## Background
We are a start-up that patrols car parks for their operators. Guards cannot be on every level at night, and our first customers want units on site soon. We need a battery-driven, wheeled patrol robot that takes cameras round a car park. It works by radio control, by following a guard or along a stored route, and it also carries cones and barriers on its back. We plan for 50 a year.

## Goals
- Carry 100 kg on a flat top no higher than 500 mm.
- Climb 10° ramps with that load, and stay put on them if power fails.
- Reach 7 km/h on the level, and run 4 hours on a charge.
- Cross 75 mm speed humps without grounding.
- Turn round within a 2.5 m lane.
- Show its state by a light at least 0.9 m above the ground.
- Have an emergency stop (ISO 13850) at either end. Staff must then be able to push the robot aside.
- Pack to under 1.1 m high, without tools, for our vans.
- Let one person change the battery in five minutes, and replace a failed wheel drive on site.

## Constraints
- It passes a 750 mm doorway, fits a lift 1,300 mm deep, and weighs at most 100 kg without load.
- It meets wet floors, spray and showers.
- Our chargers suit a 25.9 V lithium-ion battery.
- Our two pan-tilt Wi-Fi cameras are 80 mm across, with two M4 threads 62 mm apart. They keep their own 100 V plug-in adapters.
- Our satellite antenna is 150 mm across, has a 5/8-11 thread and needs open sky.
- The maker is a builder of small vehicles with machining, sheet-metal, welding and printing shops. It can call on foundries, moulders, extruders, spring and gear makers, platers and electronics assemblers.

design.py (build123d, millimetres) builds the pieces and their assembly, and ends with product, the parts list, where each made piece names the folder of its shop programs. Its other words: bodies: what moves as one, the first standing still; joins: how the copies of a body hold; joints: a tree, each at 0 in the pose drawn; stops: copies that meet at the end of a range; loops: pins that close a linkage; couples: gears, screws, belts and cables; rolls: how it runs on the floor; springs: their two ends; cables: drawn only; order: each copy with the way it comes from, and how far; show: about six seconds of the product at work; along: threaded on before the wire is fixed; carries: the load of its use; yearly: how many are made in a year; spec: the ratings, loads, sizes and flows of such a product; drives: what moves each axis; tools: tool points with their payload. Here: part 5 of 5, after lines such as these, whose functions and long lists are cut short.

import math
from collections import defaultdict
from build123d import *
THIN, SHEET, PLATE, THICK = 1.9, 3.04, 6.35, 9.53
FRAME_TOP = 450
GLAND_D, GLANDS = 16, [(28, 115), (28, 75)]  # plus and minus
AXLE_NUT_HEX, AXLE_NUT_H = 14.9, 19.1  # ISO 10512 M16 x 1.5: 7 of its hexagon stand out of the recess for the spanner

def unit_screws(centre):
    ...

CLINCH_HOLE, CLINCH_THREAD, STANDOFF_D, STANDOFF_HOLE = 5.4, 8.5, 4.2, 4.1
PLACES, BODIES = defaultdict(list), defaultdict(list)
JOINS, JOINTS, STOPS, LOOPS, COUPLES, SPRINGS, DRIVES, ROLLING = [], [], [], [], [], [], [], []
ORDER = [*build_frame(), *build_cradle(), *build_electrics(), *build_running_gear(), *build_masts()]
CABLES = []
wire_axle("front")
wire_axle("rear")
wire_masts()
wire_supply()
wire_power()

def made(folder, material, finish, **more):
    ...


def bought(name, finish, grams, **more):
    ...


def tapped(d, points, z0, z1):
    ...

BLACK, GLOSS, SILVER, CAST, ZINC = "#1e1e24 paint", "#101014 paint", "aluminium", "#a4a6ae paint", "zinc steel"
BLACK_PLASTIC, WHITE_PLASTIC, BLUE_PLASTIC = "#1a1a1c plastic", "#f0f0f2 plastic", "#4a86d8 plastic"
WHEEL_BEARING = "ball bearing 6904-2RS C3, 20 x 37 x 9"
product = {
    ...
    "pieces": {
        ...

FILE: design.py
        "Contactor": bought("two-pole main contactor 2 x 80 A with mirror contact and precharge resistors, coil 24 V 0.25 A", BLACK_PLASTIC, 220, threads=tapped(4, unit_screws((0, 0)), 0, 9)),
        "Fuse block": bought("fuse block with two 60 A bolt-down fuses, 8 blade fuses and a minus bar", BLACK_PLASTIC, 160, threads=tapped(4, unit_screws((0, 0)), 0, 9)),
        "Controller board": made("controller_board", "FR4", "green"),
        "Grommet": bought("rubber grommet for a 25 mm hole in 2 mm sheet", "black rubber", 2, material="rubber EPDM"),
        "Drive entry": bought("membrane grommet IP66 for a 25 mm hole, pierced for cables of 6, 6 and 2.5", "black rubber", 4, material="rubber EPDM"),
        "Axle entry": bought("membrane grommet IP66 for a 25 mm hole, pierced for cables of 6 and 5", "black rubber", 4, material="rubber EPDM"),
        "Mast entry": bought("membrane grommet IP66 for a 25 mm hole, pierced for cables of 5, 4 and 2.5", "black rubber", 4, material="rubber EPDM"),
        "Sonar entry": bought("membrane grommet IP66 for a 25 mm hole, pierced for a cable of 2.5", "black rubber", 4, material="rubber EPDM"),
        "Panel entry": bought("membrane grommet IP66 for a 25 mm hole, pierced for four cables of 3", "black rubber", 4, material="rubber EPDM"),
        "Cable gland": {"bought": "GLAND M16"},
        "Gland nut": bought("gland lock nut M16 x 1.5", BLACK_PLASTIC, 1.5, material="PA6", threads=tapped(GLAND_D, [(0, 0)], 0, 5)),
        "Bearing 698 inner ring": {"bought": "BEARING 698"},
        "Bearing 698 outer ring": {"bought": "BEARING 698"},
        "Bearing 6804 inner ring": {"bought": "BEARING 6804"},
        "Bearing 6804 outer ring": {"bought": "BEARING 6804"},
        "Bearing 6002 inner ring": {"bought": "BEARING 6002"},
        "Bearing 6002 outer ring": {"bought": "BEARING 6002"},
        "Bearing 6904 inner ring": bought(WHEEL_BEARING, "steel", 13),
        "Bearing 6904 outer ring": bought(WHEEL_BEARING, "steel", 24),
        "Hammer nut M5": bought("hammer nut M5 for a 10 mm slot", ZINC, 7, material="steel", threads=tapped(5, [(0, 0)], -1.5, -9.5)),
        "Hammer nut M6": bought("hammer nut M6 for a 10 mm slot", ZINC, 7, material="steel", threads=tapped(6, [(0, 0)], -1.5, -9.5)),
        "Hammer nut M8": bought("hammer nut M8 for a 10 mm slot", ZINC, 7, material="steel", threads=tapped(8, [(0, 0)], -1.5, -9.5)),
        "Lock nut M8": {"bought": "ISO7040 M8"},
        "Thin nut M8": {"bought": "ISO4035 M8"},
        "Axle nut": bought("nylon-insert lock nut ISO 10512 M16 x 1.5", ZINC, 36, material="steel", threads=tapped(16, [(0, 0)], 0, AXLE_NUT_HEX)),
        "Washer M6": {"bought": "ISO7089 M6"},
        "Washer M8": {"bought": "ISO7089 M8"},
        "Washer M16": {"bought": "ISO7089 M16"},
        "Clinch nut M4": bought("blind self-clinching nut M4", ZINC, 3, material="steel", threads=tapped(4, [(0, 0)], -0.9, CLINCH_THREAD)),
        "Standoff M3x8": {"bought": "STANDOFF M3x8"},
        "Standoff M4x10": {"bought": "STANDOFF M4x10"},
        "Button screw M4x10": {"bought": "ISO7380 M4x10"},
        "Button screw M4x12": {"bought": "ISO7380 M4x12"},
        "Button screw M5x12": {"bought": "ISO7380 M5x12"},
        "Button screw M5x16": {"bought": "ISO7380 M5x16"},
        "Button screw M5x40": {"bought": "ISO7380 M5x40"},
        "Button screw M6x16": {"bought": "ISO7380 M6x16"},
        "Button screw M8x12": {"bought": "ISO7380 M8x12"},
        "Button screw M8x16": {"bought": "ISO7380 M8x16"},
        "Cap screw M3x6": {"bought": "ISO4762 M3x6"},
        "Cap screw M3x8": {"bought": "ISO4762 M3x8"},
        "Cap screw M3x12": {"bought": "ISO4762 M3x12"},
        "Cap screw M4x25": {"bought": "ISO4762 M4x25"},
        "Cap screw M5x16": {"bought": "ISO4762 M5x16"},
        "Cap screw M5x20": {"bought": "ISO4762 M5x20"},
        "Cap screw M5x50": {"bought": "ISO4762 M5x50", "finish": ZINC},
        "Cap screw M6x25": {"bought": "ISO4762 M6x25"},
        "Cap screw M8x12": {"bought": "ISO4762 M8x12"},
        "Cap screw M8x16": {"bought": "ISO4762 M8x16", "finish": ZINC},
        "Cap screw M8x20": {"bought": "ISO4762 M8x20", "finish": ZINC},
        "Cap screw M8x25": {"bought": "ISO4762 M8x25", "finish": ZINC},
        "Cap screw M8x30": {"bought": "ISO4762 M8x30", "finish": ZINC},
        "Cap screw M8x40": {"bought": "ISO4762 M8x40"},
        "Cap screw M8x50": {"bought": "ISO4762 M8x50"},
        "Cap screw M8x80": {"bought": "ISO4762 M8x80", "finish": ZINC},
        "Countersunk screw M4x16": {"bought": "ISO10642 M4x16"},
        "Countersunk screw M5x10": {"bought": "ISO10642 M5x10"},
        "Countersunk screw M6x16": {"bought": "ISO10642 M6x16", "finish": ZINC},
    },
    "bodies": dict(BODIES),
    "joins": JOINS,
    "joints": JOINTS,  # the ball joints tilt 18 degrees each way; their linkages use less, and set their ranges
    "stops": STOPS,
    "loops": LOOPS,
    "couples": COUPLES,
    "springs": SPRINGS,
    "drives": DRIVES,
    # 25.9 V, 125 A: battery, its 150 A fuse, its plug, breaker, then the inverter (16 A; 100 V for the cameras' 9 V adapters) and, through the watt meter, the fuse block; 16 mm2.
    #   All peaks together are 122 A. The return runs from the fuse block through the watt meter and the minus stud to the plug; the inverter has a branch of its own from the stud.
    # Charging, 29.4 V, 10 A: charge socket, charge plug, the battery's 15 A fuse; 1.5 mm2.
    # Two drive rails, 25.9 V, 60 A each: a fuse, a pole of the contactor and a dual driver (2 x 30 A); 10 mm2. Each driver feeds two wheel motors (10 A, 24 A peak;
    #   1.5 mm2 through the stub axles) and its axle's steering servo (2.5 A): 50.5 A at the peak.
    # Control rail, 25.9 V, 2 A: fuse block, controller. It switches four brakes and the contactor (0.25 A each), the three lamps and the buzzer, and feeds both drivers' logic.
    # 12 V, 5 A: fuse block, converter, computer, which feeds and reads both scanners and the antenna, and talks to the controller's RS-232 transceiver.
    #   The cameras take only power by cable: video, pan and tilt go by Wi-Fi between them and the computer, which has a modem.
    # 5 V, 1 A, made on the controller: four sonars, the receiver. Each driver makes the 5 V for its two tachometers from its logic supply, so that they count with the contactor open.
    # The inverter's case is bonded to the frame by a 2.5 mm2 lead, on a screw of its own.
    # A wheel's cable, screwed on at both ends, takes motor, brake, both tachometer channels and the motor's thermistor to the driver, which holds the speed and cuts back a hot motor.
    # An axle's grey cable takes brakes, logic supply, enable line and RS-485 bus from the controller to the driver, and the bus goes on to the servo;
    #   signed wheel counts, motor temperatures and the steering angle come back on it.
    # Stop circuit: each button has two contacts. One pair lies in series in the feed of the contactor's coil and the brakes, the other in the drivers' enable line, to ground;
    #   either cuts the drives, and a short between the two blows the controller's fuse. The controller restarts only if both pairs and the contactor's mirror contact agree.
    # Brake release: the key switch feeds the four brakes from the control rail with one contact, and grounds them with another, past the stop circuit and the microcontroller;
    #   the third has the controller drop the contactor. A relay in the feed, closed at rest, is opened by the controller above 2 km/h, until the key is let go.
    #   With a flat battery, a spare one or the charger supplies it.
    # No two of the controller's plugs fit each other's socket, but those of like sonars and like axles.
    "cables": CABLES,  # each multi-core cable is drawn as one, and its plugs are left off
    "rolls": {"along": [0, -1, 0], "wheels": ROLLING},
    "tools": [{"on": "Deck-1", "at": [0, 0, FRAME_TOP + SHEET], "payload_kg": 100}],
    "carries": [{"on": ["Deck-1"], "newtons": 1000}],
    "order": ORDER,
    "show": [
        {"move": {"roll": 500}, "seconds": 1.5},
        {"move": {"front steering": 28, "rear steering": -28}, "light": True, "seconds": 0.8},
        {"move": {"front steering": -28, "rear steering": 28}, "seconds": 1.2},
        {"move": {"front steering": 0, "rear steering": 0, "roll": 1000, "mast clamp": 90}, "seconds": 1.2},
        {"move": {"mast": 90}, "seconds": 1.3},
    ],
    "spec": {"size": [606, 1114, None], "grams": 84000, "volts": 25.9, "run_hours": 4},
}
